**Tracked patrol robot with a standing rider**

**Who and why**
- A start-up rents patrol and reception robots to shopping centres and campuses. Guards want another pair of eyes, and visitors want someone to ask.
- An armoured figure rides a tracked base behind a console column. Its head looks round. It carries no goods and handles nothing.
- The first ten units go to clients within six months. Their comments will change the shapes.

**Use**
- Patrols at 0.8 m/s or more, for 5 h on a charge.
- Turns on the spot on carpet, crosses 20 mm door sills, and climbs and holds on 1:12 ramps.
- Runs on mopped floors and dry paved paths.
- The head camera looks at least 50° to each side.

**Size and fit**
- Passes an 800 mm clear doorway. At most 1,200 mm long, 1,500 to 1,900 mm tall and 125 kg.
- 25.6 V supply, to suit our chargers.
- Takes our touch screen (210 × 138 × 7 mm), card reader (38 × 54 × 10 mm) and code scanner (60 × 46 × 24 mm).
- Each client has its own accent colour on the armour.

**Safety and care**
- To be assessed to ISO 13482.
- Stops within 400 mm from patrol speed when someone steps in front, and never drives over a stair edge.
- A bystander on either side can stop it.
- One guard can push it away when it is dead.
- One person cleans the air filters and resets an overload from outside.

**Volume, cost and maker**
- 50 a year. Unit cost up to €15,000, and tooling up to €8,000 in all.
- Built by a small machine and plastics shop with two assemblers. It has no budget for hard moulds and nobody who laminates by hand.

## Design

**Turning on carpet sets the drives**

I size at the limit of 125 kg, which is 1,226 N. A 1:12 ramp asks for 102 N, and I allow 8 % of the weight, 98 N, for the tracks' own drag. Turning on the spot is harder. Ten road wheels, five a side at 127 mm pitch, press on the floor 152 mm from the middle on average, and the track centres are 392 mm apart. With a grip of 0.7 each track needs 0.7 × 1,226 × 152 / 392 = 333 N, plus 49 N of drag. At the sprocket's pitch radius of 76.4 mm that is 29 N m.

A 400 W motor at 3,000 rpm gives 1.27 N m. Through 25:1, less losses, I count on 27 N m, and on 50 N m at peak, which such a turn draws on. The gearbox is rated at 30 and 60. Twelve teeth of 40 mm pitch at 120 rpm make 0.96 m/s. At peak the two tracks could pull with 1,309 N, more than the floor's grip and too hard for something this tall, so the drivers ramp at about 1 m/s².

Two motors in line across the tub don't fit. Motor, brake and encoder are 157 mm long, and there is 244 mm between the walls. Each motor therefore lies lengthwise on a right-angle gearbox with a hollow output. The sprocket shaft has two 6204 bearings of its own, 36 mm apart, and the sprocket's middle is 25 mm outside the outer one. The track's two taut runs and the peak pull together load the sprocket with about 1,050 + 654 = 1,700 N. That puts 2.9 kN on the outer bearing and 54 MPa of bending in the 20 mm shaft. The spring brakes hold 2 × 25 = 50 N m a side, ample for the ramp's 102 × 0.0764 / 2 = 4 N m.

**Sills under a tall figure**

Rigid wheels would be cheaper, but each sill would then jolt a 1.7 m figure. I hang every road wheel on a trailing arm that lifts 13 mm and drops 4 mm. The spring stands straight above the axle, so a vertical wheel load goes into the spring and hardly loads the pivot vertically. The wheel's middle is 48 mm outside the arm's, and that twist has to be carried.

When a front arm meets its rubber buffer, its 42 N/mm spring has been pressed 29 mm and pushes with 1,220 N. The pivot then takes 59 N m, so the greased bush runs on a renewable hardened ring on an S355 bar. The end axles' M12 studs are the tightest place. They must stay clamped against 1,220 N × 35 mm = 43 N m.

The idlers float on two springs and keep the tracks taut. Track and wheels stay outside a folded 3 mm S235 tub, which holds battery and motors low down.

With nothing behind the rear wheels, a push from the front or an adult stepping on the deck's rear edge could throw the robot on its back. Two upright 8 mm plates, welded under the tub's floor, catch it 250 mm behind those wheels. They end 35 mm over the floor, as a ramp's foot takes up 250 / 12 = 21 mm and a sill 20 mm. The robot leans 8° before they land. Even with its centre of mass only 200 mm ahead of the rear wheels and 600 mm up, where 139 N at the shoulder tips it, it then stands up to 981 × 367 / 1,410 = 255 N. The adult's step puts about 1 kN on one plate, which bends it with less than 20 MPa. A hard shove brings more swing, and is to be tested.

**A rider that stands still**

Moving arms would need drives, brakes and guarding, and nothing in the brief uses them. The arms are locked with the hands on the handlebar, and only the head turns. A geared servo of 1.2 N m drives it through a 2:1 belt and gives about 2 N m. Allowing 1.5 kg for the head, with an inertia near 0.01 kg m², it needs about 0.05 N m to reach 60°/s in 0.2 s. The rest covers friction and cable twist. The head's cable passes through the hollow neck shaft.

A steady push can't grow much past the one that tips the robot. At 125 kg that is 1,226 × 236 / 1,410 = 205 N sideways at the shoulder, so I use 200 N for the whole upper structure. Two 30 × 30 × 3 mm aluminium leg posts share 208 N m at the deck and see 39 MPa. Backward the tail supports hold the robot longer: with its centre of mass 236 mm ahead of the rear wheels, the push can grow to 1,226 × 403 / 1,410 = 350 N, and the posts see 69 MPa. Welded 6061 keeps roughly 110 MPa. The column has a 40 × 40 × 2 mm steel mast inside. A 200 N pull on the handlebar gives about 70 MPa beside the mast's lower cable hole. Tipping the robot backward there takes 1,226 × 403 / 1,110 = 445 N, which gives about 156 MPa, and S235 yields at 235.

**Shells without moulds**

More than twenty different shells can't have moulds for €8,000, and the first clients will change them anyway. I print them in PA12, mostly with 2 mm walls, and without tooling. Boots, knee guards, hip guards and shoulder pads are separate pieces, so the accent colour needs no masking.

The base cover is about a metre long. Printed, it would take much powder and several joints, so it is vacuum formed from ABS over a raised tool, and its walls lean in all round. The column's fairing is formed the same way in two halves. The flank sensors' recesses can't be formed in the cover, so they are printed cups let into it.

Apart from the coiled springs, the metal pieces stay with sheet, bar and tube: laser-cut plates, turned wheels, and swing arms milled from flat bar. At 50 robots a year a drilling jig pays and a casting pattern doesn't.

**Getting at the inside**

Through a hatch in the deck the battery couldn't be lifted out level: about 190 mm is free between the column and the boots, and the battery is 274 mm long. Instead cover, column and rider stand on one 12 mm aluminium frame and lift off after four screws. Two coned pins guide the frame back, and a blind-mate connector parts the cables. One loom runs up the mast and another up the left leg.

The price is that two people are needed to change the battery. Daily care doesn't need that. The bumper comes off with two screws to free the filters and fans, and the tail panel carries breaker, charge socket, reset button and brake release. Flat ABS guards keep what the tracks throw away from the electronics.

The chassis is built first: welded tub, suspension, drives, tracks, deck plate, electronics. The body is built beside it and lowered on last.

**Stopping**

A safety laser scanner looks out under the nose, 142 mm above the floor. Four drop sensors watch the floor at the track ends. Scanner, drop sensors, contact edges and a stop button on each side of the console all open the same two contactors and apply the brakes. With 0.1 s of reaction and 4.9 m/s² of braking, the robot stops in 0.96 × 0.1 + 0.96² / 9.8 = 0.19 m. On a mopped floor I count on 3 m/s², which makes it 0.96 × 0.1 + 0.96² / 6 = 0.25 m. The scanner alone takes 80 ms of the 0.1 s, so the whole chain's time is still to be worked out. The spring brakes also grip unramped. A dry floor allows 0.7 × 9.81 = 6.9 m/s², but with the centre of mass 600 mm up and 308 mm behind the front wheels, 9.81 × 308 / 600 = 5.0 m/s² lifts the rear ones. Softer braking must be designed before release. Drop sensors that look straight down would see a stair edge only 158 mm ahead of the front wheels, 92 mm too late. They look out at 45° instead, so the front ones see it 270 mm ahead. Where a ramp leads down, the robot stays level until its centre of mass is over the ramp's top. If that lies 308 mm behind the front wheels, the floor they see is by then (270 + 308) / 12 = 48 mm lower. As they look on the slant, their taught window must let 55 mm through, still far less than a stair's step. No scanner looks backward, so it reverses at 0.1 m/s at most.

**Check against the brief**

- Speed: met, 0.96 m/s.
- Five hours: not shown, and to be tested. 25.6 V × 40 Ah is 1,024 Wh, or 205 W on average. The electronics, coils and brakes take about 95 W. At 113 kg and 0.8 m/s the drag takes 1,109 × 0.08 × 0.8 = 71 W, or about 110 W with drive losses. Nothing is left for turns, ramps or ageing, so a larger battery or a lower draw must be worked out.
- Turning on carpet: not shown. It asks for 29 N m, over the rated 27 but under the peak of 50. How long the motors bear that must be worked out. Real carpet is to be tested.
- Ramp: met, 200 N of 707 N rated pull.
- Sills: to be tested, above all the end axles. I estimate 100,000 full strokes for the end springs, which suits sills and not rough ground.
- Mopped floors and paths: to be tested.
- Head: met, 60° each way.
- Doorway, length and height: met, at about 705, 1,065 and 1,700 mm.
- Mass: the budget is 100 kg, and the pieces add up to nearer 113 kg. Both are under 125 kg, but the wider tracks and the guards must fit into the 12 kg left; to be weighed.
- Supply voltage, the three modules and the accent colour: met.
- ISO 13482: to be assessed.
- Stopping distance: to be tested. Stair edges: 250 of 270 mm by calculation, which 0.02 s more of reaction uses up. If the chain is slower, the speed must drop or the sensors look farther out; to be tested at an edge with a mopped floor.
- Stop from either side: met. There is no button at the back.
- Pushing it when dead: the release opens both brakes by cable without power. The force is to be tested.
- Filters and overload reset from outside: met for the filters and the 60 A breaker. The 80 A back-up fuse lies inside, under the body.
- Unit cost and tooling: not costed, nor are the six months to the first ten units planned. Both need suppliers' quotes. Printed shells, one-sided forming tools, plain stock and bought gearmotors serve them.

Some weak spots can't stay. At 100 kg a steady sideways push of 981 × 236 / 1,410 = 164 N at the shoulder tips the robot, and I expect slightly less backward, where the tail supports catch it. The tracks must stand wider apart, by how much is to be worked out; tub and cover grow too, and legs and mast need a new check. An adult stepping on the rear edge of the deck can still lean it onto those supports, so it takes no passengers. The skirt has no guard below, and a hand can reach the sprockets from underneath. A fixed guard must close that gap at each sprocket. How it keeps out a hand that comes beside the track or between two road wheels is to be worked out.

The model that follows has neither the wider tracks nor the sprocket guards nor the softer braking yet, and can't be released without them.

design.py (build123d, millimetres) builds the pieces and their assembly, and ends with product, the parts list, where each made piece names the folder of its shop programs. Its other words: bodies: what moves as one, the first standing still; joins: how the copies of a body hold; joints: a tree, each at 0 in the pose drawn; stops: copies that meet at the end of a range; couples: gears, screws, belts and cables; rolls: how it runs on the floor; springs: their two ends; cables: drawn only; order: each copy with the way it comes from, and how far; show: about six seconds of the product at work; along: threaded on before the wire is fixed; yearly: how many are made in a year; spec: the ratings, loads, sizes and flows of such a product; drives: what moves each axis. Part 1 of 5:

FILE: design.py
"""Patrol robot: a fixed armoured rider with a panning head, on a tracked base with a console column.

The robot faces -y and its left is +x. The rider's axis is at y = 0.
"""

import math
from collections import namedtuple
from functools import cache

from build123d import *


X, Y, Z = Vector(1, 0, 0), Vector(0, 1, 0), Vector(0, 0, 1)
SIDES = (1, -1)  # left, right
CUT, COMMON, FLIP = Mode.SUBTRACT, Mode.INTERSECT, Rot(180, 0, 0)
WALL = 2  # of the sintered shells
COARSE = {3: 0.5, 4: 0.7, 5: 0.8, 6: 1, 8: 1.25, 10: 1.5, 12: 1.75}  # ISO 261 pitches
CLEAR = {3: 3.4, 4: 4.5, 5: 5.5, 6: 6.6, 8: 9, 10: 11}  # ISO 273 medium holes
PILOT, SMALL_PILOT = 3.3, 2.3  # for tapping screws 4.2 and 2.9
M6_WASHER = (6.4, 12, 1.6)  # ISO 7089
LEAD, FLOAT = 0.5, 0.3  # lead-in chamfers, and the end play of a pair of bearings in its housing
N7, K5, G6 = -0.02, 0.01, -0.02  # on the diameter of a tight seat, of a shaft in a tight ring, and of a shaft that slides in

# Running gear
TRACK_X, TRACK_W, TRACK_PITCH, TRACK_LUGS = 196, 80, 40, 47
BELT, TREAD = 9, 8
LUG_BASE, LUG_TIP, LUG_H, LUG_W = 20, 10, 14, 18  # drive lugs
WHEEL_D, WHEEL_W, WHEEL_PITCH, WHEEL_MID = 106, 56, 127, -165
WHEEL_Z = TREAD + BELT + WHEEL_D / 2
WHEEL_YS = [WHEEL_MID + k * WHEEL_PITCH for k in range(-2, 3)]
WHEEL_X = TRACK_X - WHEEL_W / 2
GROOVE_D, GROOVE_W = 72, 22  # for the lugs
RIM_BORE, RIM_DEPTH, INNER_RIM_DEPTH, DISH_D, DISH_DEPTH, LIP_D = 92, 8, 11, 60, 14, 27
B6201, B6204, B6804 = (12, 32, 10), (20, 47, 14), (20, 32, 7)  # bore, outside, width
SEAT_FROM, SEAT_TO = WHEEL_W / 2 - B6201[2], WHEEL_W / 2 + B6201[2]
CAP_PCD, CAP_T, CAP_BOSS, CAP_POCKET = 46, 3, 36, 26
IDLER = (-495, 172)
SPROCKET, TEETH = (188, 190), 12
SPROCKET_R = round(TEETH * TRACK_PITCH / (2 * math.pi) - BELT / 2, 1)
SPROCKET_T, SPROCKET_BORE, SPROCKET_PCD, RIM_T, RIM_PLAY = 20, 66, 88, 12, 0.5
NOTCH_R, NOTCH_AT, NOTCH_W = 6, 13, 22
ROLLER_D, ROLLER_GROOVE, ROLLER_BORE, ROLLER_YS = 52, 22, 12, (-280, -40)

# Suspension
ARM_X, ARM_T, ARM_REACH, ARM_DROP, ARM_DROOP, ARM_SWING = 135, 26, 70, 50, 3.5, 10
ARM_EYE, ARM_BOSS, ARM_PAD, ARM_CORNER, SPRING_AT = 20, 15, -20, 9, 70
PIVOT_Z = WHEEL_Z + ARM_DROP
PIVOT_YS = [y - ARM_REACH for y in WHEEL_YS]
PIVOT_D, JOURNAL, BUSH, PIVOT_CORD = 25, (20, 25, 26.5), (25, 28, 20), 1.8  # a hardened ring, its bush, and the O-ring at each end of this
THRUST_WASHER, END_WASHER = (21, 37, 3), (6.4, 35, 2)
END_PLAY = (JOURNAL[2] - ARM_T) / 2
# The robot rides on all ten arms. The end ones also bear the lift of the track, which the idler springs hold at 550 N: more than the floor's grip can pull.
SPRING_FITTED = 76
Spring = namedtuple("Spring", "outside wire coils free fitted", defaults=(SPRING_FITTED,))
SPRINGS = {  # 42, 13, 35 and 36 N/mm
    "Front spring": Spring(26, 4.5, 10, 92.5), "Suspension spring": Spring(23, 3, 8, 84), "Rear spring": Spring(25, 4, 8, 88), "Idler spring": Spring(36, 5, 6, 79, 54),
}
# A sill drives the end arms onto their buffers and the idlers onto their stop: their springs are ground flat at the ends, shot-peened and preset
PRESET_WIRE = "EN 10270-2 VDSiCr"
PRESET = {"Front spring": (1810, 56), "Rear spring": (1860, 56), "Idler spring": (1810, 42)}  # the wire's least strength in MPa, and the length it is preset at
SPRING_ROW, IDLER_SPRING = ["Front spring", *["Suspension spring"] * 3, "Rear spring"], SPRINGS["Idler spring"]
SPRING_X, SPRING_Z = ARM_X + ARM_T / 2, PIVOT_Z + ARM_PAD
SPRING_YS = [y + SPRING_AT for y in PIVOT_YS]
SPIGOT_D, SPIGOT_H, STEM_DS, STEM_LONG = 16, 6, (12, 10), 55  # of a spring guide
RAIL_W, RAIL_T, RAIL_END, BUFFER_D, BUFFER_H = 36, 8, 14, 15, 8
REBOUND_AT, REBOUND_D, REBOUND_SLEEVE, REBOUND_BLOCK = 38, 8, (14, 9), (8, 18)  # a soft sleeve on a screw in the arm lands on a block outside the tub
RAIL_Z = SPRING_Z + SPRING_FITTED
HEX_AF, AXLE_STUD, AXLE_NUT_END = 19, 18, 16
AXLE_SHOULDER = WHEEL_X + SEAT_FROM - ARM_X - ARM_T
IDLER_BAR, JACK_X, TAKE_UP, RECOIL, SLACK_OFF = 25, 100, 10, 5, 35  # the idler floats forward and back; with its screws out it goes right back to fit a track
SLIDE, SLIDE_FROM, SLIDE_SCREW_X, SLIDE_PLAY, SHUTTER_T, SHUTTER_LAP = 33, 74, 82, 0.3, 3, 6
JACK_FLANGE_T, JACK_NOSE, JACK_WASHER = 5, 15, (10.5, 20, 2)

# Chassis
TUB_X, TUB_Z, TUB_TOP, TUB_FRONT, TUB_REAR, TUB_T, TUB_LIP = 125, 95, 272, -560, 275, 3, 95
FRONT_T, DRAIN_D, DRAINS = 6, 8, [(s * 60, y) for y in (TUB_FRONT + 12, TUB_REAR - 12) for s in SIDES]
FRONT_FACE, REAR_FACE = TUB_FRONT - FRONT_T, TUB_REAR + TUB_T
EDGE_BREAK = 0.4  # round both faces of the end plates, which a hand reaches under the skirt
PLATE_T, PLATE_X, PLATE_REAR = 8, 150, 318
PLATE_TOP = TUB_TOP + PLATE_T
PLATE_SCREWS = [(s * 106, y) for y in (-535, -435, -125, 75, 245) for s in SIDES]
HATCHES = [(80, 194, 29), (184, 338, -289)]  # width, length, y: over fuse and contactors, and over the battery
FAN, FAN_T, FAN_HOLES, FAN_X, FAN_Z, FILTER_T = 60, 25, 50, 45, 215, 5
NOSE_PORT, NOSE_PORT_D, PORT_D = (0, 238), 26, 30
TAIL_W, TAIL_Y, TAIL_FLOOR, TAIL_TOP, TAIL_T = 224, 344, 122, 180, 2  # the panel in the skirt's tail
TAIL_Z, TAIL_PITCH = 152, 54
PROP_X, PROP_T, PROP_FROM, PROP_Z = 112, 8, 150, 35  # the supports under the tail, clear of sills and ramp ends
TAIL_XS = [(k - 1.5) * TAIL_PITCH for k in range(4)]  # reset button, isolator, charge socket, brake release
ISOLATOR_D, ISOLATOR_LONG, RELEASE_PULL = 32, 48, 12
DROP_ZS, WING = (112, 126), (218, 20)  # a drop sensor stands on a wing of the end plates ahead of each track and behind it
FRONT_SONAR = (98, 116)
LIDAR_Y, LIDAR_Z, LIDAR_W, LIDAR_H, LIDAR_HOLES, LIDAR_PLUG_Y = -607, 204, 80, 86, 60, 12  # it hangs head down, and scans 142 over the floor
GUARD_W, GUARD_T, SHELF_REACH, SKID_REACH, SKID_RISE = 90, 5, 79, 74, 10  # the shelf over the laser scanner and the skid under it
TRAY_T, TRAY_X, TRAY_LIP, TRAY_FRONT, TRAY_REAR = 2, 92, 20, -505, 130
TRAY_Z = PIVOT_Z + PIVOT_D / 2
TRAY_SCREWS = [(s * 60, PIVOT_YS[k]) for k in (0, 3, 4) for s in SIDES]
BATTERY, BATTERY_Y = (176, 274, 130), -288
STRAP_W, STRAP_FOOT, STRAP_HOLE = 50, 28, 18
RACK, RACK_Y, RACK_T, MOUNT = (220, 270), -275, 2, 15  # the electronics tray and its rubber mounts
RACK_MOUNTS = [(s * 102, y) for y in (-122, 122) for s in SIDES]
BOARD, BOARD_T, BOARD_AT, BOARD_LIFT = (120, 90), 1.6, (-30, -68), 8
BOARD_PLUGS = {  # where each stands, its series and its pins; only plugs with the same pin-out are alike
    "supply": ((-42, 36), "JST VH", 2), "stop": ((-30, 36), "Molex Micro-Fit", 2), "link": ((36, 36), "JST XH", 3),
    "right brake": ((-18, 36), "JST XH", 2), "left brake": ((18, 36), "JST XH", 2), "right fan": ((-6, 36), "JST PH", 2), "left fan": ((6, 36), "JST PH", 2),
    "front sonars": ((28, -26), "JST XH", 4), "right sonars": ((-40, -36), "JST XH", 4), "tail sonars": ((-25, -36), "JST XH", 4), "left sonars": ((-10, -36), "JST XH", 4),
}
BOARD_HOLES = [(a * (BOARD[0] / 2 - 5), b * (BOARD[1] / 2 - 5)) for a in SIDES for b in SIDES]

# Body frame: cover, column and rider stand on it and lift off the chassis as one
FRAME_T, FRAME_FRONT, FRAME_WINDOW, FRAME_TAB = 12, -563, (118, -418, 300), 26  # the window's half width, front and rear
FRAME_TOP = PLATE_TOP + FRAME_T
FRAME_LUG = (70, 336, 30)  # x, end and width of the lugs that the bumper is screwed to
NOSE_SCREWS, DECK_SCREWS = [(s * 148, -525) for s in SIDES], [(s * 138, 170) for s in SIDES]
BODY_SCREWS, SCREW_EAR = NOSE_SCREWS + DECK_SCREWS, 13
GUIDES, GUIDE_D, GUIDE_FULL, GUIDE_H, GUIDE_EAR = [(134, -300), (-134, 216)], 20, 52, 78, 19  # they enter the frame before it nears the electronics
MUD_T, MUD_FROM, MUD_SCREWS = 3, 128, [(141, y) for y in (-400, -170, 80, 292)]  # the track guards
MUD_EDGE = [(210, -570), (235, -540), (248, -500), (261, -410), (264, -340), (255, -215), (245, -100), (252, 20), (264, 130), (260, 228), (241, 286), (198, 314)]
DOCK_WAYS = ("right sonars", "tail sonars", "tail edge", "column data", "rider data", "stop", "column", "rider", "neck", "nose edge", "left sonars")
DOCK_PITCH, DOCK_W = 11, 124

# Track drives
GEARBOX, GEARBOX_HOLES, GEARBOX_PILOT, GEARBOX_LONG, RATIO = 72, 52, 6, 110, 25
MOTOR, MOTOR_LONG, MOTOR_PCD, MOTOR_PILOT, MOTOR_SHAFT, MOTOR_FLANGE = 60, 100, 70, 50, 14, 8  # 60 mm servo flange
BRAKE_LONG, ENCODER_LONG = 35, 22
MOTOR_X, MOTOR_Y = TUB_X - TUB_T - GEARBOX / 2, SPROCKET[0] - GEARBOX_LONG
HOUSING_D, HOUSING_FLANGE, HOUSING_FLANGE_T, HOUSING_LONG, HOUSING_SEAT = 60, 90, 10, 63, 53
SEAL, SEAL_RING = (25, 40, 7), (20, 25, 12.5)  # DIN 3760, and the hardened ring that its lip runs on
STUB, SHAFT_STUB, SHAFT_COLLAR, SHAFT_END = 18, 36, 25, 102  # lengths are measured from the housing's face, like its seat
SHAFT_FROM = GEARBOX_PILOT - TUB_T
KEYS = [(6, 25, -16, STUB, 3.5), (6, 32, 83, B6204[0], 3.5), (5, 20, 17, MOTOR_SHAFT, 3)]  # DIN 6885 A: width, length, middle, shaft, depth
HUB_FACE = TRACK_X + SPROCKET_T / 2 - TUB_X
HUB_D, HUB_FLANGE, HUB_T, HUB_SPIGOT, RETAINER, RETAINER_T = 36, 102, 6, 3, 34, 5

# Base cover
DECK, SKIRT, COVER_T, COVER_EDGE = 370, 125, 4, 28
NOSE_FROM, NOSE_SLOPE, NOSE_BLEND = -322, 15, 400
COVER_PLAN = {  # height: the left half of the outline, from nose to tail
    110: [(0, -661), (96, -655), (182, -636), (234, -606), (266, -552), (284, -460), (291, -340), (284, -215), (279, -100), (294, 20), (309, 130), (302, 232), (272, 300), (202, 336), (100, 350), (0, 354)],
    250: [(0, -652), (93, -646), (174, -627), (220, -594), (252, -540), (271, -455), (278, -340), (270, -215), (261, -100), (272, 20), (286, 130), (281, 228), (257, 294), (194, 329), (98, 343), (0, 347)],
    400: [(0, -636), (88, -630), (160, -610), (198, -574), (228, -525), (246, -448), (252, -340), (243, -215), (228, -100), (222, 20), (228, 130), (228, 216), (216, 280), (174, 314), (94, 330), (0, 335)],
}
NOSE_ARCH, TAIL_NOTCH = (150, 204, 152), (118, 183)  # in the hem: half widths at top and foot, and height
TAIL_WINDOW = (82, 250)  # behind the bumper, for the filters and fans: half width and height
WELL_D, WELL_RING = 20, 23  # capped holes over the body's screws
EDGE_H, EDGE_T, NOSE_EDGE_X, TAIL_EDGE_X, TAIL_EDGE_Z, EDGE_LEAD_X, EDGE_HOLE = 14, 8, 215, 132, 233, 70, 12  # contact edges
FLANK_SONARS = [(-327, 258), (149, 254)]
SONAR_D, SONAR_FLANGE, SONAR_LONG, TAIL_SONAR_X = 20, 23, 18, 108
SONAR_CUP, SONAR_CUP_DEPTH, SONAR_RIM, SONAR_OPENING = (66, 25), 4, 1.5, (72, 32)
SLOTTER_D, SLOTTER_W, SLOTTER_IN = 63, 16, 12  # the disc cutter that joins the round ends of such an opening, and how far it goes in
BUMPER_W, BUMPER_END, BUMPER_Z, BUMPER_H, BUMPER_EDGE = 372, 390, 255, 140, 40
BUMPER_POST, BUMPER_SEAT, PEG_D, PEG_X, PEG_Z = 15, 5, 7, 145, 222  # two screwed posts and two pegs hold it
PANEL_D, PANEL_HOLE, PANEL_LONG = 22, 22.3, 36  # IEC 60947-5-1 cut-out
TAIL_WIRE_D = 25  # behind each sonar of the bumper
REST_D, NOSE_RESTS, DECK_RESTS = 24, [(s * 106, -478) for s in SIDES], [(s * 135, y) for y in (-245, 262) for s in SIDES]
STEP_T, STEP_FRONT, STEP_REAR, STEP_SEAT = 4, -265, 290, 20  # a plate that keeps the deck from denting
STEP_Z = DECK - COVER_T - STEP_T

# Column
MAST, MAST_T, MAST_Y, MAST_LEAN = 40, 2, -505, 9.5
MAST_FOOT, MAST_FOOT_T, MAST_FOOT_Y, MAST_BOLTS = 126, 8, -495, 100
MAST_Z = FRAME_TOP + MAST_FOOT_T
MAST_PORTS, MAST_PORT_DS = (26, 760), (24, 16)  # along the mast
FAIRING_T, FAIRING_H, FAIRING_FULL, FAIRING_DRAFT, FAIRING_PLINTH, FAIRING_GAP = 3, 660, 2.6, 3.5, 10, 2
FAIRING = [(250, 104, -628, -346), (330, 90, -606, -374), (410, 75, -584, -396), (500, 60, -557, -410), (620, 46, -521, -413),
           (750, 39, -485, -396), (880, 37, -452, -364), (1000, 37, -421, -330), (1090, 37, -401, -306)]  # height, half width, front, rear
FORMER_Z, FORMER_T = 400, 6
POD_Y, POD_Z, POD_SPLIT, POD_TOP, POD_WEB = -468, 1054, 94, 34, 14
POD = [(0, 190, 104, 51), (58, 184, 100, 49), (156, 90, 84, 20)]  # depth, width, height, corner
POD_RIM, POD_DISH, POD_WINDOW, POD_LENS, POD_LENS_FRAME = 4, 8, (52, 38), (7, -5), 19
POD_CAMERA, POD_CAMERA_AT, POD_CAMERA_DIP = (26, 14, 10), (30, -46), 55  # sunk in the underside, it sees from 25 to 85 degrees down

# Console and handlebar
BAR_Y, BAR_Z, BAR_D, BAR_T, BAR_SPAN = -222, 1110, 25, 2, 636
GRIP_D, GRIP_LONG, GRIP_END = 36, 150, 4
HEAD_PLATE, HEAD_PLATE_T, HEAD_PLATE_Y = (140, 204), 8, -72  # from the bar
SADDLE_X, SADDLE, SADDLE_SCREW, SADDLE_GAP = 52, (52, 20, 19.5), 19, 3
CONSOLE_SCREWS = [(s * 58, y) for y in (-138, -56) for s in SIDES]
CONSOLE_SLOPE, CONSOLE_TOP, BEZEL, BEZEL_T, BEZEL_CORNER = 42, (-20, 154), (362, 238), 12, 14
WEDGE_X, WEDGE_BACK, HUMP = 162, -28, (34, 26)
WINDOW, WINDOW_AT, WINDOW_DEPTH, READER_X, GRILLE_AT = (196, 124), -110, 8, 136, -199
READER_PAD, READER_DEPTH = (56, 108), 3
BEZEL_SCREWS = [(s * 172, y) for y in (-24, -214) for s in SIDES]
STOP_X, STOP_Y, STOP_Z, STOP_WALL, STOP_BOSS = 178, -68, 52, 4, (56, 46)  # a stop button stands on a boss at each side, its head clear of the bezel

# Legs; heights from the deck. A row is height, x from, x to, y from, y to, front chamfer, rear chamfer.
LEG_X, POST, POST_T, POST_Y, POST_TOP = 88, 30, 3, 5, 760
FOOT, FOOT_T, FOOT_Y, FOOT_BOLTS = (70, 144), 10, -30, (50, 120)
STANDOFF_D, STANDOFF_NECK, LOOM_HOLE = 20, 15, 22
BOOT = [(0, -45, 45, -183, 58, (18, 50), (14, 14)), (24, -47, 47, -186, 58, (19, 54), (14, 14)), (44, -44, 44, -172, 56, (18, 46), (14, 14)),
        (64, -44, 44, -98, 54, (16, 34), (14, 14)), (98, -42, 42, -50, 52, (14, 16), (14, 14)), (192, -48, 48, -54, 54, (15, 15), (14, 14))]
BOOT_TOP, BOOT_SLANT = 175, 10
SHIN = [(160, -40, 40, -40, 45, (13, 13), (13, 13)), (290, -46, 46, -52, 56, (15, 15), (15, 15)), (325, -46, 46, -52, 50, (15, 15), (15, 15))]
KNEE = [(310, -52, 52, -68, 58, (30, 26), (15, 15)), (335, -55, 55, -80, 60, (26, 28), (15, 15)), (372, -56, 56, -84, 60, (26, 30), (15, 15)), (400, -56, 56, -72, 60, (32, 28), (15, 15))]
KNEE_FROM, KNEE_TO = 325, 380
KNEE_SIDE = [(-100, 310), (-58, 310), (-34, KNEE_FROM), (70, KNEE_FROM), (70, KNEE_TO), (-34, KNEE_TO), (-60, 400), (-100, 400)]
THIGH = [(KNEE_TO, -48, 48, -58, 54, (17, 17), (17, 17)), (568, -52, 70, -64, 62, (22, 22), (22, 22))]
HIP = [(568, -55, 78, -74, 70, (36, 24), (32, 22)), (606, -55, 97, -88, 86, (44, 30), (40, 28)), (666, -55, 82, -84, 82, (38, 30), (34, 28)), (682, -55, 68, -70, 66, (30, 22), (28, 22))]
HIP_TOP, HIP_SLANT, HIP_DISC = (56, 680), 16, 52
LEG_SCREWS = (104, 352, 612)
HIP_BOLTS = (702, 745)

# Trunk; heights from the waist
WAIST = 1190
PELVIS = [(-255, -120, 120, -68, 66, (40, 20), (30, 25)), (-135, -164, 164, -98, 96, (70, 45), (50, 45)), (-100, -170, 170, -102, 102, (72, 48), (52, 48)), (-1, -132, 132, -88, 83, (70, 42), (34, 34))]
GROIN = [(31, -260), (32, -169), (146, -136), (200, -136), (200, 10)]
PELVIS_SCREW, PELVIS_HOLE = (76, -48), (8, -43)  # x and height; diameter and height of a hole in the left flank
TORSO = [(1, -135, 135, -92, 86, (72, 42), (32, 34)), (165, -189, 189, -116, 126, (104, 38), (56, 52)), (248, -187, 187, -108, 126, (102, 38), (56, 52)), (282, -150, 150, -44, 88, (58, 16), (40, 32))]
TROUGH_SIDE = [(-135, 250), (-112, 256), (-66, 274), (76, 274), (76, 320), (-135, 320)]
RIB_SIDE = [(-104, 140), (-121, 166), (-116, 250), (-104, 263), (-55, 284), (15, 302), (72, 294), (86, 290), (86, 268), (-40, 262), (-100, 240)]
RIB_LINE, RIB_W = [(73, -135), (77, -100), (106, 10), (106, 86)], 16
SCOOP = [(46, 40, -102), (86, 78, -86), (166, 76, -118)]  # height, half width, floor
SCOOP_RIM, SCOOP_RIM_W, SCOOP_RIM_H = [(46, 36), (93, 80), (93, 166)], 13, 4
BADGE, BADGE_Z, SEAM_DEPTH = (68, 24), 218, 0.6
BREAST, BREAST_Y, CHEST_BLEND = [(58, 121), (69, 165), (75, 254)], -126, 12
LENS_Z, RING_D, RING_BORE, RING_T, RING_PCD = 184, 100, 76, 10, 88
BACK_SPEAKER_Z, BACK_SPEAKER_D = 200, 56
TORSO_SCREWS = [(104, 220), (94, 72)]
HIP_PLATE, HIP_PLATE_T, HIP_PLATE_Z = (216, 90), 6, -83
SPINE_Y = POST_Y + POST + HIP_PLATE_T
SHOULDER_Z = TORSO_SCREWS[0][1]
CHEST_HUB_Z = 70

# Arms; from the elbow
ELBOW_X, ELBOW_Z, ELBOW_BEND, ELBOW_SLANT, FOREARM = 258, 1200, 64, 11, 178
BONE, BONE_T, BONE_R, BONE_TOP, BONE_END, BONE_BOLTS = 20, 1.5, 60, 240, 200, (184, 226)
SHOULDER_PLATE, SHOULDER_PLATE_T, CLAMP_T = (-18, 56, 168, 242), 6, 5
UPPER_ARM = [(-14, -41, 41, -58, 56, (15, 15), (15, 15)), (160, -42, 42, -58, 56, (15, 15), (15, 15))]
ELBOW_END, WRIST_END = (-39, 39, -46, 57, (15, 15), (15, 15)), (-28, 28, -22, 22, (9, 9), (9, 9))
FINGER, FINGER_PITCH, FINGER_CURL, KNUCKLES, KNUCKLE_GAP = (13, 18), 14.5, 175, (62, 122), 3  # curl and knuckles in degrees
THUMB, THUMB_D = [(-20, -174, -76), (-40, -203, -65), (-49, -226, -63)], 17
PAD = {0: [(112, 90), (93, 143), (59, 210), (21, 252), (-27, 276), (-104, 281)], 30: [(111, 90), (92, 142), (58, 208), (20, 250), (-28, 274), (-104, 279)],
       54: [(106, 90), (87, 140), (53, 203), (15, 244), (-31, 267), (-104, 272)], 68: [(94, 90), (76, 134), (44, 193), (7, 231), (-36, 253), (-104, 257)],
       75: [(76, 90), (60, 126), (31, 179), (-2, 213), (-42, 233), (-104, 236)]}  # y: the outer curve
PAD_HEM = [(-62, 162), (-52, 136), (-30, 111), (12, 97), (60, 113), (112, 158)]
PAD_SCREWS = [(-28, SHOULDER_Z + WAIST - ELBOW_Z), (16, 130)]

# Neck and head
NECK_Y, NECK_Z, NECK_PLATE_T, NECK_PAN, NECK_STOP = -10, WAIST + SHOULDER_Z - POST / 2, 6, 60, 65
NECK_D, NECK_FLANGE, NECK_FLANGE_T, NECK_H, NECK_SEAT, NECK_PCD, NECK_LIP = 42, 62, 6, 45, 42, 52, 28
NECK_SCREWS, NECK_BOLT_X, NECK_EAR, STOP_R, STOP_D = (0, 90, 180), 32, 56, 22, 6
NECK_BORE, NECK_COLLAR, NECK_LOW, NECK_HIGH, NECK_FLAT = 12, 23, -30, 73, 9
PULLEY_TEETH, PINION_TEETH, PULLEY_W, PULLEY_HUB, PULLEY_HUB_H, TOOTH_W, TOOTH_H = 40, 20, 12, 32, 10, 3.2, 2.2  # HTD 5M
PULLEY_R, PINION_R = (round(n * 5 / (2 * math.pi) - 0.57, 2) for n in (PULLEY_TEETH, PINION_TEETH))
SERVO_X, SERVO, SERVO_HOLES = 73, (40, 62, 38), (30, 52)  # its screws stand outside the belt
CHIN = 1475
HEAD_HUB_D, HEAD_HUB_H, HEAD_FLANGE, HEAD_FLANGE_T, HEAD_PCD, HEAD_FLOOR = 32, 27, 56, 6, 44, 5
BROW = 113  # heights from the chin
FACE = [(0, -43, 43, -88, 90, (14, 34), (8, 8)), (62, -59, 59, -93, 90, (20, 42), (8, 8)), (BROW, -78, 78, -103, 90, (28, 50), (8, 8))]
NAPE = [(0, -40, 40, -20, 68, (6, 6), (20, 20)), (60, -55, 55, -20, 74, (6, 6), (24, 28)), (68, -58, 58, -20, 88, (6, 6), (28, 40)), (BROW, -74, 74, -20, 90, (6, 6), (34, 48))]
CHEEK = [(46, -5), (46, 34), (14, 92), (14, BROW + 5)]
NAPE_SCREWS, CHIN_SEAM, CHIN_BAND = (16, 102), (4, 1.5), 9
MOUTH, MOUTH_X, MOUTH_ZS = (21, 2.6), 16, (44, 53, 62)
HELMET = [(BROW, 82, -114, 122), (135, 82, -114, 116), (170, 81, -113, 84), (198, 73, -103, 40), (216, 59, -86, 4), (225, 38, -66, -20)]  # height, half width, front, rear
HELMET_WIDEST, HELMET_FULL = -42, (2.3, 2.7)
VISOR_X, VISOR_Y, VISOR_R, VISOR_H, VISOR_T, VISOR_EYE = 84, -116, 65, 54, 2, 32
EAR_Y, EAR_Z, EAR_D, EAR_T = -35, 143, 50, 7


# ---------------------------------------------------------------- Modelling helpers

Bore = namedtuple("Bore", "d at along depth kind", defaults=("plain",))  # kind: plain, chamfered, reamed, tapped (through) or blind (tapped)


def sin(degrees):
    return math.sin(math.radians(degrees))


def cos(degrees):
    return math.cos(math.radians(degrees))


def tan(degrees):
    return math.tan(math.radians(degrees))


def on_circle(diameter, angles):
    return [(diameter / 2 * cos(a), diameter / 2 * sin(a)) for a in angles]


def corners(width, height, x=0, y=0):
    return [(x + a * width / 2, y + b * height / 2) for a in SIDES for b in SIDES]


def both_sides(half):
    """A closed outline from its half on the +x side."""
    return [*half, *((-x, y) for x, y in reversed(half) if x)]


def aim(at, along):
    """A place whose z points along the given way."""
    return Plane(at, z_dir=along).location


def outward(side, x, y, z):
    """A place on that side of the robot: z points outward and y up."""
    return Plane((side * x, y, z), x_dir=side * Y, z_dir=side * X).location


def rod(d, at, along, length):
    return Solid.make_cylinder(d / 2, length, Plane(at, z_dir=along))


def block(x0, x1, y0, y1, z0, z1):
    return Solid.make_box(x1 - x0, y1 - y0, z1 - z0, Plane((x0, y0, z0)))


def prism(plane, points, start=-700, end=700):
    return Solid.extrude(plane.offset(start) * Face(Wire.make_polygon(points)), plane.z_dir * (end - start))


def turned(profile):
    """A solid about z from its (diameter, z) points."""
    return Solid.revolve(Face(Wire.make_polygon([(d / 2, 0, z) for d, z in profile])), 360, Axis.Z)


def inset(points, by, closed=True):
    """A line moved to its left: inward, if it is an anticlockwise outline."""
    ways = [(Vector(q) - Vector(p)).normalized() for p, q in zip(points, [*points[1:], points[0]])]
    moved = []
    for point, a, b in zip(points, [ways[-1 if closed else 0], *ways], ways if closed else [*ways[:-1], ways[-2]]):
        shift = Z.cross(a + b) * by / (1 + a.dot(b))
        moved.append((point[0] + shift.X, point[1] + shift.Y))
    return moved


def drill(*bores):
    """Cuts holes in the part being built. A blind thread has three pitches of core hole under it, and a chamfered or reamed hole a lead-in."""
    tools = [rod(b.d, b.at, b.along, b.depth) for b in bores]
    tools += [rod(b.d - COARSE[b.d], b.at, b.along, b.depth + 3 * COARSE[b.d]) for b in bores if b.kind == "blind"]
    tools += [Solid.make_cone(b.d / 2 + LEAD, b.d / 2, LEAD, Plane(b.at, z_dir=b.along)) for b in bores if b.kind in ("chamfered", "reamed")]
    add(tools, mode=CUT)


def octagon(z, x0, x1, y0, y1, front, rear, corner=0):
    (a, b), (c, d) = front, rear
    points = [(x0 + a, y0), (x1 - a, y0), (x1, y0 + b), (x1, y1 - d), (x1 - c, y1), (x0 + c, y1), (x0, y1 - d), (x0, y0 + b)]
    face = Face(Wire.make_polygon([(x, y, z) for x, y in points]))
    return face.fillet_2d(corner, face.vertices()) if corner else face


def faceted(rows, corner=5):
    """An armour body: flat facets between its rows, with soft upright edges."""
    return Solid.make_loft([octagon(*row, corner).outer_wire() for row in rows], ruled=True)


def row_at(rows, z):
    a, b = next(((a, b) for a, b in zip(rows, rows[1:]) if z <= b[0]), rows[-2:])
    mix = lambda p, q: tuple(map(mix, p, q)) if isinstance(p, tuple) else p + (q - p) * (z - a[0]) / (b[0] - a[0])
    return mix(a, b)


def faceted_room(rows, low=WALL, high=WALL, corner=0):
    """The room in such a body, between a floor and a roof of these thicknesses; a negative one leaves the end open."""
    first, last = rows[0][0] + low, rows[-1][0] - high
    slope = lambda a, b, i: abs(b[i] - a[i]) / (b[0] - a[0])
    steep = [(a, b) for a, b in zip(rows, rows[1:]) if max(slope(a, b, i) for i in range(1, 5)) > 1]
    inner = []
    for z in sorted({first, last, *(z for z in (*(r[0] for r in rows), *(a[0] - 2 * WALL for a, b in steep)) if first < z < last)}):
        row, near = row_at(rows, z), [(a, b) for a, b in zip(rows, rows[1:]) if a[0] - 2 <= z <= b[0] + 2]
        sides = [row[i] + (1 if i % 2 else -1) * WALL * math.hypot(1, max(slope(a, b, i) for a, b in near)) for i in range(1, 5)]
        inner.append((z, *sides, *(tuple(v - WALL / 2 for v in pair) for pair in row[5:])))
    return faceted(inner, corner)


def oval(half_width, front, rear, full, widest=None, count=32):
    """Points round a section that is fuller than an ellipse: 2 is an ellipse, 3 is full."""
    widest = (front + rear) / 2 if widest is None else widest
    points = []
    for k in range(count):
        s, c = sin(360 * k / count), -cos(360 * k / count)
        n = full if not isinstance(full, tuple) else full[c > 0]
        r = (abs(s) ** n + abs(c) ** n) ** (-1 / n)
        points.append((half_width * r * s, widest + (rear - widest if c > 0 else widest - front) * r * c))
    return points


def ring(points, z):
    return Wire([Edge.make_spline([(x, y, z) for x, y in points], periodic=True, parameters=list(range(len(points) + 1)))])


def smoothed(points, times=2):
    """A closed outline with more points, on a curve through the given ones."""
    for _ in range(times):
        n, v = len(points), [Vector(p) for p in points]
        between = [((v[k] + v[(k + 1) % n]) * 9 - v[k - 1] - v[(k + 2) % n]) / 16 for k in range(n)]
        points = [(p.X, p.Y) for pair in zip(v, between) for p in pair]
    return points


def wrap(circles, grow=0):
    """The runs and arcs of a belt round circles (x, y, r), taken anticlockwise."""
    leave = [math.degrees(math.atan2(b[1] - a[1], b[0] - a[0]) - math.acos((a[2] - b[2]) / math.dist(a[:2], b[:2]))) for a, b in zip(circles, [*circles[1:], circles[0]])]
    point = lambda c, angle: (c[0] + (c[2] + grow) * cos(angle), c[1] + (c[2] + grow) * sin(angle))
    edges = []
    for k, c in enumerate(circles):
        start, turn = leave[k - 1], (leave[k] - leave[k - 1]) % 360
        edges.append(Edge.make_three_point_arc(point(c, start), point(c, start + turn / 2), point(c, start + turn)))
        edges.append(Edge.make_line(point(c, leave[k]), point(circles[(k + 1) % len(circles)], leave[k])))
    return Wire(edges)


def folded(path, thickness):
    """The section of a sheet that is folded along this middle line, with an inside radius of one thickness."""
    left, right = (inset(path, s * thickness / 2, closed=False) for s in SIDES)
    face = Face(Wire.make_polygon(left + right[::-1]))
    for k in range(1, len(path) - 1):
        turns_left = (Vector(path[k]) - Vector(path[k - 1])).cross(Vector(path[k + 1]) - Vector(path[k])).Z > 0
        for point, radius in zip((left[k], right[k]), (1, 2) if turns_left else (2, 1)):
            face = face.fillet_2d(radius * thickness, [face.vertices().sort_by_distance(point)[0]])
    return face


def sunk_screw(at, along, seat=3):
    """What is cut for a 4.2 screw that is sunk in a boss: its hole from the boss's end, and the well for its head."""
    return [Bore(CLEAR[4], Vector(at) - along, along, seat + 2), Bore(9, Vector(at) + along * seat, along, 150)]


def left_to_right(piece):
    with BuildPart() as part:
        add(mirror(piece, Plane.YZ, mode=Mode.PRIVATE))
    return part.part


# ---------------------------------------------------------------- Chassis

TUB_PATH = [(-TUB_LIP, TUB_TOP - TUB_T / 2), (TUB_T / 2 - TUB_X, TUB_TOP - TUB_T / 2), (TUB_T / 2 - TUB_X, TUB_Z + TUB_T / 2)]
TUB_PATH += [(-x, z) for x, z in reversed(TUB_PATH)]
TRACK_CIRCLES = [(*SPROCKET, SPROCKET_R), (*IDLER, WHEEL_D / 2), (WHEEL_YS[0], WHEEL_Z, WHEEL_D / 2), (WHEEL_YS[-1], WHEEL_Z, WHEEL_D / 2)]
TOP_RUN = wrap(TRACK_CIRCLES, -ROLLER_D / 2).edges().filter_by(GeomType.LINE).sort_by(Axis.Y)[-1]
ROLLERS = [(y, (TOP_RUN @ 0).Y + (y - (TOP_RUN @ 0).X) * (TOP_RUN % 0).Y / (TOP_RUN % 0).X) for y in ROLLER_YS]
DRIVE_SCREWS = corners(GEARBOX_HOLES, GEARBOX_HOLES)
DRAIN_HOLES = [Bore(DRAIN_D, (x, y, TUB_Z), Z, TUB_T, "chamfered") for x, y in DRAINS]


def make_tub():
    """Folded from one sheet, with inward flanges for the deck plate, and drains at both ends of its floor."""
    with BuildPart() as tub:
        extrude(Plane.XZ.offset(-TUB_FRONT) * folded(TUB_PATH, TUB_T), TUB_REAR - TUB_FRONT, dir=Y)
        with BuildSketch(Plane.YZ):
            with Locations([(y, PIVOT_Z) for y in PIVOT_YS]):
                Circle(PIVOT_D / 2 + 0.1)
            with Locations(ROLLERS):
                Circle(5.15)
            with Locations((IDLER[0] + (SLACK_OFF - TAKE_UP) / 2, IDLER[1])):
                Rectangle(SLIDE + TAKE_UP + SLACK_OFF, SLIDE + 2 * SLIDE_PLAY)
            with Locations(SPROCKET):
                Circle(B6204[1] / 2 + 0.1)
                with Locations(DRIVE_SCREWS):
                    Circle(CLEAR[6] / 2)
        extrude(amount=TUB_X, both=True, mode=CUT)
        drill(*(Bore(8.7, (x, y, TUB_TOP), -Z, TUB_T) for x, y in PLATE_SCREWS), *DRAIN_HOLES)
    return tub.part


def through(thickness, *kinds):
    """Holes through a plate that lies on z = 0, from rows of diameter, kind and places."""
    return [Bore(d, (x, y, thickness), -Z, thickness, kind) for d, kind, spots in kinds for x, y in spots]


JACKS = [(s * JACK_X, IDLER[1]) for s in SIDES]
DROP_EARS = [(-15, 0), (15, 0)]
WING_TAPS = [(3, "tapped", [(s * TRACK_X + x, z) for s in SIDES for x, y in DROP_EARS]) for z in DROP_ZS]
FRONT_PLATE_TAPS = through(FRONT_T, WING_TAPS[0])
REAR_PLATE_TAPS = through(TUB_T, WING_TAPS[1])
FAN_NUTS = [spot for s in SIDES for spot in corners(FAN_HOLES, FAN_HOLES, s * FAN_X, FAN_Z)]


def end_outline(wing_z, rounds, slots=()):
    with BuildSketch() as outline:
        with Locations((0, (TUB_Z + TUB_TOP) / 2)):
            RectangleRounded(2 * TUB_X, TUB_TOP - TUB_Z, 2 * TUB_T)
        with Locations((0, wing_z)):
            RectangleRounded(2 * WING[0], WING[1], 5)
        for d, spots in rounds:
            with Locations(spots):
                Circle(d / 2, mode=CUT)
        for length, spot in slots:
            with Locations(spot):
                SlotOverall(length, 6, mode=CUT)
    return outline.face()


def end_plate(outline, thickness, taps):
    with BuildPart() as plate:
        extrude(outline, thickness, dir=Z)
        chamfer([edge for face in plate.faces().filter_by(Plane.XY) for edge in face.outer_wire().edges()], EDGE_BREAK)
        drill(*taps)
    return plate.part


def front_outline():
    return end_outline(DROP_ZS[0], [(JACK_NOSE + 1, JACKS), (NOSE_PORT_D, [NOSE_PORT]), (SONAR_D + 0.2, [(s * FRONT_SONAR[0], FRONT_SONAR[1]) for s in SIDES])])


def make_front_plate():
    """Takes the thrust of the idler springs close to the tub's walls, and carries the forward sensors."""
    return end_plate(front_outline(), FRONT_T, FRONT_PLATE_TAPS)


def rear_outline():
    slots = [(52 - 4 * k * k, (s * FAN_X, FAN_Z + 9 * k)) for s in SIDES for k in range(-2, 3)]
    return end_outline(DROP_ZS[1], [(5.4, FAN_NUTS), (PORT_D, [(x, TAIL_Z) for x in TAIL_XS])], slots)


def make_rear_plate():
    """Has a port behind each part of the tail panel; its slots keep fingers out of the fans."""
    return end_plate(rear_outline(), TUB_T, REAR_PLATE_TAPS)


def nose_guard(length, bores=()):
    """A plate that is welded edge-on to the front plate."""
    with BuildPart() as guard:
        with BuildSketch() as outline:
            Rectangle(GUARD_W, length, align=(Align.CENTER, Align.MAX))
            fillet(outline.vertices().group_by(Axis.Y)[0], 15)
        extrude(amount=GUARD_T)
        if bores:
            drill(*bores)
    return guard.part


SHELF_HOLES = through(GUARD_T, (16, "plain", [(0, LIDAR_Y - FRONT_FACE + s * LIDAR_PLUG_Y) for s in SIDES]), (CLEAR[5], "plain", corners(LIDAR_HOLES, LIDAR_HOLES, 0, LIDAR_Y - FRONT_FACE)))


def make_scanner_shelf():
    """The laser scanner hangs under it and looks out through the arch of the nose."""
    return nose_guard(SHELF_REACH, SHELF_HOLES)


def make_nose_skid():
    """Rises from the tub's floor, and meets a kerb before any sensor does."""
    return nose_guard(SKID_REACH)


JACK_SPIGOT = IDLER_SPRING.outside - 2 * IDLER_SPRING.wire - 2
JACK_TIP, JACK_TOP = -FRONT_T - TAKE_UP - 2, IDLER_SPRING.fitted + JACK_FLANGE_T
JACK_SLEEVE = [(JACK_NOSE - 2 * LEAD, JACK_TIP), (JACK_NOSE, JACK_TIP + LEAD), (JACK_NOSE, RECOIL), (JACK_SPIGOT - 2 * LEAD, RECOIL), (JACK_SPIGOT, RECOIL + LEAD),
               (JACK_SPIGOT, IDLER_SPRING.fitted), (IDLER_SPRING.outside, IDLER_SPRING.fitted)]


def make_jack_sleeve():
    """Seats an idler spring and keeps it off the screw's thread. Its nose slides in the front plate, and its shoulder ends the idler's recoil."""
    with BuildPart() as sleeve:
        add(turned([(CLEAR[10], JACK_TIP), *JACK_SLEEVE, (IDLER_SPRING.outside, JACK_TOP), (CLEAR[10], JACK_TOP)]))
    return sleeve.part


TAIL_PATH = [(REAR_FACE, TAIL_FLOOR + TAIL_T / 2), (TAIL_Y - TAIL_T / 2, TAIL_FLOOR + TAIL_T / 2), (TAIL_Y - TAIL_T / 2, TAIL_TOP)]
TAIL_HOLES = list(zip((PANEL_HOLE, ISOLATOR_D + 0.3, PANEL_HOLE, PANEL_HOLE), TAIL_XS))


def make_tail_panel():
    """Brings the switches and the charge socket out to the skirt, under the bumper. It stays with the chassis."""
    with BuildPart() as panel:
        extrude(Plane.YZ.offset(-TAIL_W / 2) * folded(TAIL_PATH, TAIL_T), TAIL_W, dir=X)
        drill(*(Bore(d, (x, TAIL_Y, TAIL_Z), -Y, TAIL_T) for d, x in TAIL_HOLES))
    return panel.part


PROP_SIDE = [(PROP_FROM, TUB_Z - 10), (TAIL_Y - 40, PROP_Z), (TAIL_Y - 5, PROP_Z), (TAIL_Y, PROP_Z + 5), (TAIL_Y, TUB_Z), (PROP_FROM, TUB_Z)]


def make_tail_support():
    """Stands upright under the tub's floor, and catches the robot when it tips backward."""
    with BuildPart() as support:
        add(prism(Plane.YZ, PROP_SIDE, -PROP_T / 2, PROP_T / 2))
        chamfer(support.edges().filter_by(Axis.X, reverse=True), EDGE_BREAK)
    return support.part


PIVOT_SHOULDER, PIVOT_END, PIVOT_STUB = ARM_X - END_PLAY - THRUST_WASHER[2], ARM_X + ARM_T + END_PLAY, JOURNAL[0] + K5
PIVOT_PROFILE = [(PIVOT_D, PIVOT_SHOULDER), (PIVOT_STUB, PIVOT_SHOULDER), (PIVOT_STUB, PIVOT_END - LEAD), (PIVOT_STUB - 2 * LEAD, PIVOT_END)]
PIVOT_TAPS = [Bore(6, (0, 0, s * PIVOT_END), -s * Z, 16, "blind") for s in SIDES]
PIVOT_CROSS = [Bore(6, (0, PIVOT_D / 2, x), -Y, PIVOT_D, "tapped") for x, y in TRAY_SCREWS[:2]]


def make_pivot_bar():
    """Crosses the tub, carries the battery tray, and has a stub for a swing arm's journal ring at each end."""
    half = [*PIVOT_PROFILE, (0, PIVOT_END)]
    with BuildPart() as bar:
        add(turned(half + [(d, -z) for d, z in reversed(half)]))
        drill(*PIVOT_TAPS, *PIVOT_CROSS)
    return bar.part


RAIL_LONG = SPRING_YS[-1] - SPRING_YS[0] + 2 * RAIL_END
RAIL_HOLES = [Bore(CLEAR[6], (SPRING_X - TUB_X - RAIL_W / 2, y - SPRING_YS[2], RAIL_T / 2), -Z, RAIL_T) for y in SPRING_YS]


def make_spring_rail():
    with BuildPart() as rail:
        Box(RAIL_W, RAIL_LONG, RAIL_T)
        drill(*RAIL_HOLES)
    return rail.part


def make_rebound_block():
    side, length = REBOUND_BLOCK
    with BuildPart() as stop:
        Box(side, length, side)
    return stop.part


IDLER_HALF = ARM_X + ARM_T
IDLER_HOLES = [bore for s in SIDES for bore in (Bore(12, (s * IDLER_HALF, 0, 0), -s * X, AXLE_STUD + 4, "blind"), Bore(CLEAR[10], (s * JACK_X, -IDLER_BAR / 2, 0), Y, IDLER_BAR),
                                                Bore(6, (s * SLIDE_SCREW_X, 0, IDLER_BAR / 2), -Z, 14, "blind"))]


def make_idler_bar():
    """Floats in the tub's slots on two slides; a spring draws each end forward by its jack screw."""
    with BuildPart() as bar:
        Box(2 * IDLER_HALF, IDLER_BAR, IDLER_BAR)
        drill(*IDLER_HOLES)
    return bar.part


def make_idler_slide():
    """Runs in the tub's slot, shuts it from inside, and cages the jack screw's nut behind the bar. It is turned over for the right side."""
    half, wall, lap = SLIDE / 2, TUB_X - TUB_T - SLIDE_PLAY, SLIDE / 2 + SHUTTER_LAP
    flats, _, high = NUTS[10]
    with BuildPart() as slide:
        add(block(SLIDE_FROM, TUB_X + TUB_T, -half, half, -half, half))
        chamfer(slide.faces().sort_by(Axis.X)[-1].edges(), 1)
        add([block(wall - SHUTTER_T, wall, -lap - TAKE_UP - RECOIL, lap + SLACK_OFF + TAKE_UP, -lap, lap), block(JACK_X - 14, wall, 0, half + high, -half, half)])
        with BuildSketch(Plane.YZ):
            Rectangle(IDLER_BAR + SLIDE_PLAY, IDLER_BAR + SLIDE_PLAY)
        extrude(amount=IDLER_HALF, mode=CUT)
        with BuildSketch(Plane((JACK_X, IDLER_BAR / 2, 0), x_dir=X, z_dir=Y)):
            RegularPolygon((flats + SLIDE_PLAY) / 2, 6, major_radius=False)
        extrude(amount=high + SLIDE_PLAY, mode=CUT)
        drill(Bore(CLEAR[10], (JACK_X, -half, 0), Y, SLIDE + high), Bore(CLEAR[6], (SLIDE_SCREW_X, 0, half), -Z, SLIDE))
    return slide.part


def eared(*names):
    """Where the screws of these bought units stand, on the faces that they are mounted on."""
    return [place * Pos(x, y, 0) for name in names for place in PLACES[name] for x, y in UNITS[name].ears]


FOOT_SPOTS = [p for s in SIDES for p in corners(*FOOT_BOLTS, s * LEG_X, FOOT_Y)]
MAST_SPOTS = corners(MAST_BOLTS, MAST_BOLTS, 0, MAST_FOOT_Y)


def ear_spots(*names):
    return [(p.position.X, p.position.Y) for p in eared(*names)]


def deck_outline(front):
    with BuildSketch(mode=Mode.PRIVATE) as outline:
        with Locations((0, (front + PLATE_REAR) / 2)):
            RectangleRounded(2 * PLATE_X, PLATE_REAR - front, 8)
        with Locations(NOSE_SCREWS):
            Circle(SCREW_EAR)
    return outline.sketch


def deck_plate_holes():
    return through(PLATE_T, (4, "tapped", [(x, y + RACK_Y) for x, y in RACK_MOUNTS] + ear_spots(*ON_DECK)), (CLEAR[6], "plain", PLATE_SCREWS), (8.7, "plain", BODY_SCREWS), (CLEAR[8], "plain", GUIDES))


def make_deck_plate():
    """Closes the tub and cools the drivers and converters. The heads of the screws under the body frame drop into it."""
    with BuildPart() as plate:
        with BuildSketch():
            add(deck_outline(FRONT_FACE))
            for width, length, y in HATCHES:
                with Locations((0, y)):
                    RectangleRounded(width, length, 10, mode=CUT)
            with Locations(FOOT_SPOTS + [(x, y) for x, y in MAST_SPOTS if y < MAST_FOOT_Y]):
                Circle(10, mode=CUT)
        extrude(amount=PLATE_T)
        drill(*deck_plate_holes())
    return plate.part


def body_frame_holes():
    guards = [(s * x, y) for s in SIDES for x, y in MUD_SCREWS]
    return through(FRAME_T, (7, "plain", BODY_SCREWS), (6, "tapped", NOSE_RESTS + DECK_RESTS), (4, "tapped", ear_spots("Dock plug") + guards), (CLEAR[8], "plain", FOOT_SPOTS + MAST_SPOTS),
                   (GUIDE_D + 0.5, "plain", GUIDES))


LUG_TAPS = [Bore(5, (s * FRAME_LUG[0], FRAME_LUG[1], FRAME_T / 2), -Y, 13, "blind") for s in SIDES]

def make_body_frame():
    """A ring round the chassis' electronics, with a tab under each end of a foot, an eye for each guide pin, and two lugs for the bumper."""
    half, front, rear = FRAME_WINDOW
    with BuildPart() as frame:
        with BuildSketch():
            add(deck_outline(FRAME_FRONT))
            with Locations((0, (front + rear) / 2)):
                RectangleRounded(2 * half, rear - front, 8, mode=CUT)
            with Locations([(s * (LEG_X + 10), FOOT_Y + k * FOOT_BOLTS[1] / 2) for s in SIDES for k in SIDES]):
                SlotCenterToCenter(FOOT_BOLTS[0] + 20, FRAME_TAB)
            with Locations(GUIDES):
                Circle(GUIDE_EAR)
            with Locations([(s * FRAME_LUG[0], FRAME_LUG[1]) for s in SIDES]):
                RectangleRounded(FRAME_LUG[2], FRAME_LUG[2], 6, align=(Align.CENTER, Align.MAX))
            with Locations([(x, y) for x, y in PLATE_SCREWS if y < front]):
                Circle(8, mode=CUT)
        extrude(amount=FRAME_T)
        drill(*body_frame_holes(), *LUG_TAPS)
    return frame.part


GUIDE_TIP = [(3, GUIDE_H), (GUIDE_D, GUIDE_FULL)]
GUIDE_TAP = Bore(8, (0, 0, 0), Z, 15, "blind")


def make_guide_pin():
    """Its cone finds the body frame's eye from 9 mm aside."""
    with BuildPart() as pin:
        add(turned([(0, GUIDE_H), *GUIDE_TIP, (GUIDE_D, 0), (0, 0)]))
        drill(GUIDE_TAP)
    return pin.part


MUD_NOTCH = (256, 150)  # for the flank sonars' cable


def make_track_guard():
    """Closes the gap from the body frame to the cover, so that what the track throws stays under the electronics. It is turned over for the right side."""
    posts = {(abs(x), y) for x, y in DECK_RESTS + BODY_SCREWS + GUIDES}
    with BuildPart() as guard:
        with BuildSketch():
            Polygon((MUD_FROM, MUD_EDGE[0][1]), *MUD_EDGE, (MUD_FROM, MUD_EDGE[-1][1]), align=None)
            with Locations(sorted(posts)):
                Circle(REST_D / 2 + 1, mode=CUT)
            with Locations(MUD_NOTCH):
                SlotOverall(44, 16, mode=CUT)
        extrude(amount=MUD_T / 2, both=True)
        drill(*(Bore(CLEAR[5], (x, y, MUD_T), -Z, 2 * MUD_T) for x, y in MUD_SCREWS))
    return guard.part


TRAY_PATH = [(s * (TRAY_X - TRAY_T / 2), z) for s, z in ((-1, TRAY_LIP), (-1, TRAY_T / 2), (1, TRAY_T / 2), (1, TRAY_LIP))]
STRAP_SCREWS = [(0, BATTERY_Y + s * (BATTERY[1] / 2 + STRAP_HOLE)) for s in SIDES]


def tray_nuts():
    return STRAP_SCREWS + ear_spots(*IN_TUB)


def make_battery_tray():
    with BuildPart() as tray:
        extrude(Plane.XZ.offset(-TRAY_FRONT) * folded(TRAY_PATH, TRAY_T), TRAY_REAR - TRAY_FRONT, dir=Y)
        drill(*(Bore(CLEAR[6], (x, y, 0), Z, TRAY_T) for x, y in TRAY_SCREWS), *(Bore(5.4, (x, y, 0), Z, TRAY_T) for x, y in tray_nuts()))
    return tray.part


STRAP_PATH = [(-BATTERY[1] / 2 - STRAP_FOOT, TRAY_T / 2), (-(BATTERY[1] + TRAY_T) / 2, TRAY_T / 2), (-(BATTERY[1] + TRAY_T) / 2, BATTERY[2] + TRAY_T / 2)]
STRAP_PATH += [(-y, z) for y, z in reversed(STRAP_PATH)]


def make_battery_strap():
    with BuildPart() as strap:
        extrude(Plane.YZ.offset(-STRAP_W / 2) * folded(STRAP_PATH, TRAY_T), STRAP_W, dir=X)
        drill(*(Bore(CLEAR[4], (x, y - BATTERY_Y, 0), Z, TRAY_T) for x, y in STRAP_SCREWS))
    return strap.part


def rack_nuts():
    return [(x, y - RACK_Y) for x, y in ear_spots(*ON_RACK)]


RACK_POSTS = [(BOARD_AT[0] + x, BOARD_AT[1] + y) for x, y in BOARD_HOLES]


def make_electronics_tray():
    with BuildPart() as tray:
        with BuildSketch():
            RectangleRounded(*RACK, 8)
            for d, spots in ((CLEAR[4], RACK_MOUNTS), (5.4, rack_nuts()), (4.2, RACK_POSTS)):
                with Locations(spots):
                    Circle(d / 2, mode=CUT)
        extrude(amount=RACK_T)
    return tray.part


def make_controller_board():
    """Switches brakes and fans and reads the sonars."""
    with BuildPart() as board:
        with BuildSketch():
            Rectangle(*BOARD)
            with Locations(BOARD_HOLES):
                Circle(1.6, mode=CUT)
        extrude(amount=BOARD_T)
    return board.part


# ---------------------------------------------------------------- Suspension and wheels

ARM_BORES = [Bore(BUSH[1], (0, 0, ARM_T), -Z, ARM_T, "reamed"), Bore(12, (ARM_REACH, -ARM_DROP, ARM_T), -Z, ARM_T, "tapped"),
             Bore(REBOUND_D, (REBOUND_AT, 0, ARM_T), -Z, ARM_T, "tapped")]
ARM_BUFFER = Bore(4, (SPRING_AT, ARM_PAD, ARM_T / 2), -Y, 8, "blind")


@cache
def arm_outline():
    lobe = REBOUND_D + 1
    with BuildSketch() as outline:
        add(Face(wrap([(0, 0, ARM_EYE), (ARM_REACH, -ARM_DROP, ARM_BOSS), (REBOUND_AT, 0, lobe)])))
        with Locations((ARM_REACH, ARM_PAD)):
            Rectangle(2 * ARM_BOSS, ARM_DROP + ARM_PAD, align=(Align.CENTER, Align.MAX))
        with Locations((REBOUND_AT + lobe, ARM_PAD)):
            RectangleRounded(ARM_REACH, ARM_REACH, ARM_CORNER, align=Align.MIN, mode=CUT)
    return outline.face()


def make_swing_arm():
    """A trailing arm with a flat seat for its spring; the same on both sides"""
    with BuildPart() as arm:
        extrude(arm_outline(), ARM_T, dir=Z)
        drill(*ARM_BORES, ARM_BUFFER)
    return arm.part


def coil(name):
    outside, wire, coils, free, fitted = SPRINGS[name]
    with BuildPart() as spring:
        with BuildSketch():
            Circle(outside / 2)
            Circle(outside / 2 - wire, mode=CUT)
        extrude(amount=fitted)
    return spring.part


def make_front_spring():
    return coil("Front spring")


def make_spring():
    return coil("Suspension spring")


def make_rear_spring():
    return coil("Rear spring")


def make_idler_spring():
    return coil("Idler spring")


STEM = [(STEM_DS[1] - 2 * LEAD, -STEM_LONG), (STEM_DS[1], LEAD - STEM_LONG), (STEM_DS[0], -2 * SPIGOT_H), (SPIGOT_D, -SPIGOT_H), (SPIGOT_D, 0)]
STEM_TAP = Bore(6, (0, 0, 0), -Z, 14, "blind")


def make_spring_guide():
    """Its spigot centres the spring's dead coil; its smooth stem stays clear of the working ones, and meets the buffer"""
    with BuildPart() as guide:
        add(turned([(0, -STEM_LONG), *STEM, (0, 0)]))
        drill(STEM_TAP)
    return guide.part


def stud(d, length, way):
    """A threaded end with its relief and chamfer, as (diameter, z) from the shoulder at z = 0."""
    pitch = COARSE[d]
    root, relief = round(d - 1.5 * pitch, 1), math.ceil(2 * pitch)
    return [(root, 0), (root, way * relief), (d, way * relief), (d, way * (length - pitch / 2 - LEAD)), (d - pitch - 2 * LEAD, way * length)]


def shifted(profile, by):
    return [(d, z + by) for d, z in profile]


def hexagon_bar(length, below, above):
    """A hexagon from z = 0 to length, with a turned end at each face."""
    with BuildPart() as bar:
        with BuildSketch():
            RegularPolygon(HEX_AF / 2, 6, major_radius=False)
        extrude(amount=length)
        for end in (below, above):
            add(turned([(0, end[0][1]), *end, (0, end[-1][1])]))
    return bar.part


AXLE_HEX, AXLE_SEAT, AXLE_SEAT_END = AXLE_SHOULDER - 8, B6201[0] + G6, AXLE_SHOULDER + 2 * B6201[2] - 3  # the relief lies inside the bearing
AXLE_INNER = stud(12, AXLE_STUD, -1)
AXLE_OUTER = [(17, AXLE_HEX), (17, AXLE_SHOULDER), (AXLE_SEAT, AXLE_SHOULDER), (AXLE_SEAT, AXLE_SEAT_END - LEAD), (AXLE_SEAT - 2 * LEAD, AXLE_SEAT_END),
              *shifted(stud(10, AXLE_NUT_END, 1), AXLE_SEAT_END)]


def make_wheel_axle():
    """Screws into a swing arm or the idler bar"""
    return hexagon_bar(AXLE_HEX, AXLE_INNER, AXLE_OUTER)


WHEEL_FLOOR = WHEEL_W - RIM_DEPTH
WHEEL_OUTER_BORE = [(RIM_BORE + 2 * LEAD, WHEEL_W), (RIM_BORE, WHEEL_W - LEAD), (RIM_BORE, WHEEL_FLOOR), (DISH_D, WHEEL_FLOOR), (DISH_D, SEAT_TO), (B6201[1] + 2 * LEAD, SEAT_TO),
                    (B6201[1] + N7, SEAT_TO - LEAD), (B6201[1] + N7, SEAT_FROM), (LIP_D, SEAT_FROM), (LIP_D, DISH_DEPTH)]
WHEEL_INNER_BORE = [(RIM_BORE + 2 * LEAD, 0), (RIM_BORE, LEAD), (RIM_BORE, INNER_RIM_DEPTH), (DISH_D, INNER_RIM_DEPTH), (DISH_D, DISH_DEPTH)]
CAP_SCREWS = on_circle(CAP_PCD, (90, 210, 330))
WHEEL_TAPS = [Bore(4, (x, y, SEAT_TO), -Z, 10, "blind") for x, y in CAP_SCREWS]


def grooved_rim(d, groove):
    a, b = (WHEEL_W - GROOVE_W) / 2, (WHEEL_W + GROOVE_W) / 2
    return [(d - 2, 0), (d, 1), (d, a), (groove, a), (groove, b), (d, b), (d, WHEEL_W - 1), (d - 2, WHEEL_W)]


def make_road_wheel():
    """Also the idler. Both bearings lie in one seat, against one shoulder."""
    with BuildPart() as wheel:
        add(turned(grooved_rim(WHEEL_D, GROOVE_D) + WHEEL_OUTER_BORE + WHEEL_INNER_BORE[::-1]))
        drill(*WHEEL_TAPS)
    return wheel.part


CAP_STEP, CAP_H = WHEEL_FLOOR - SEAT_TO + LEAD, WHEEL_W - SEAT_TO - 1
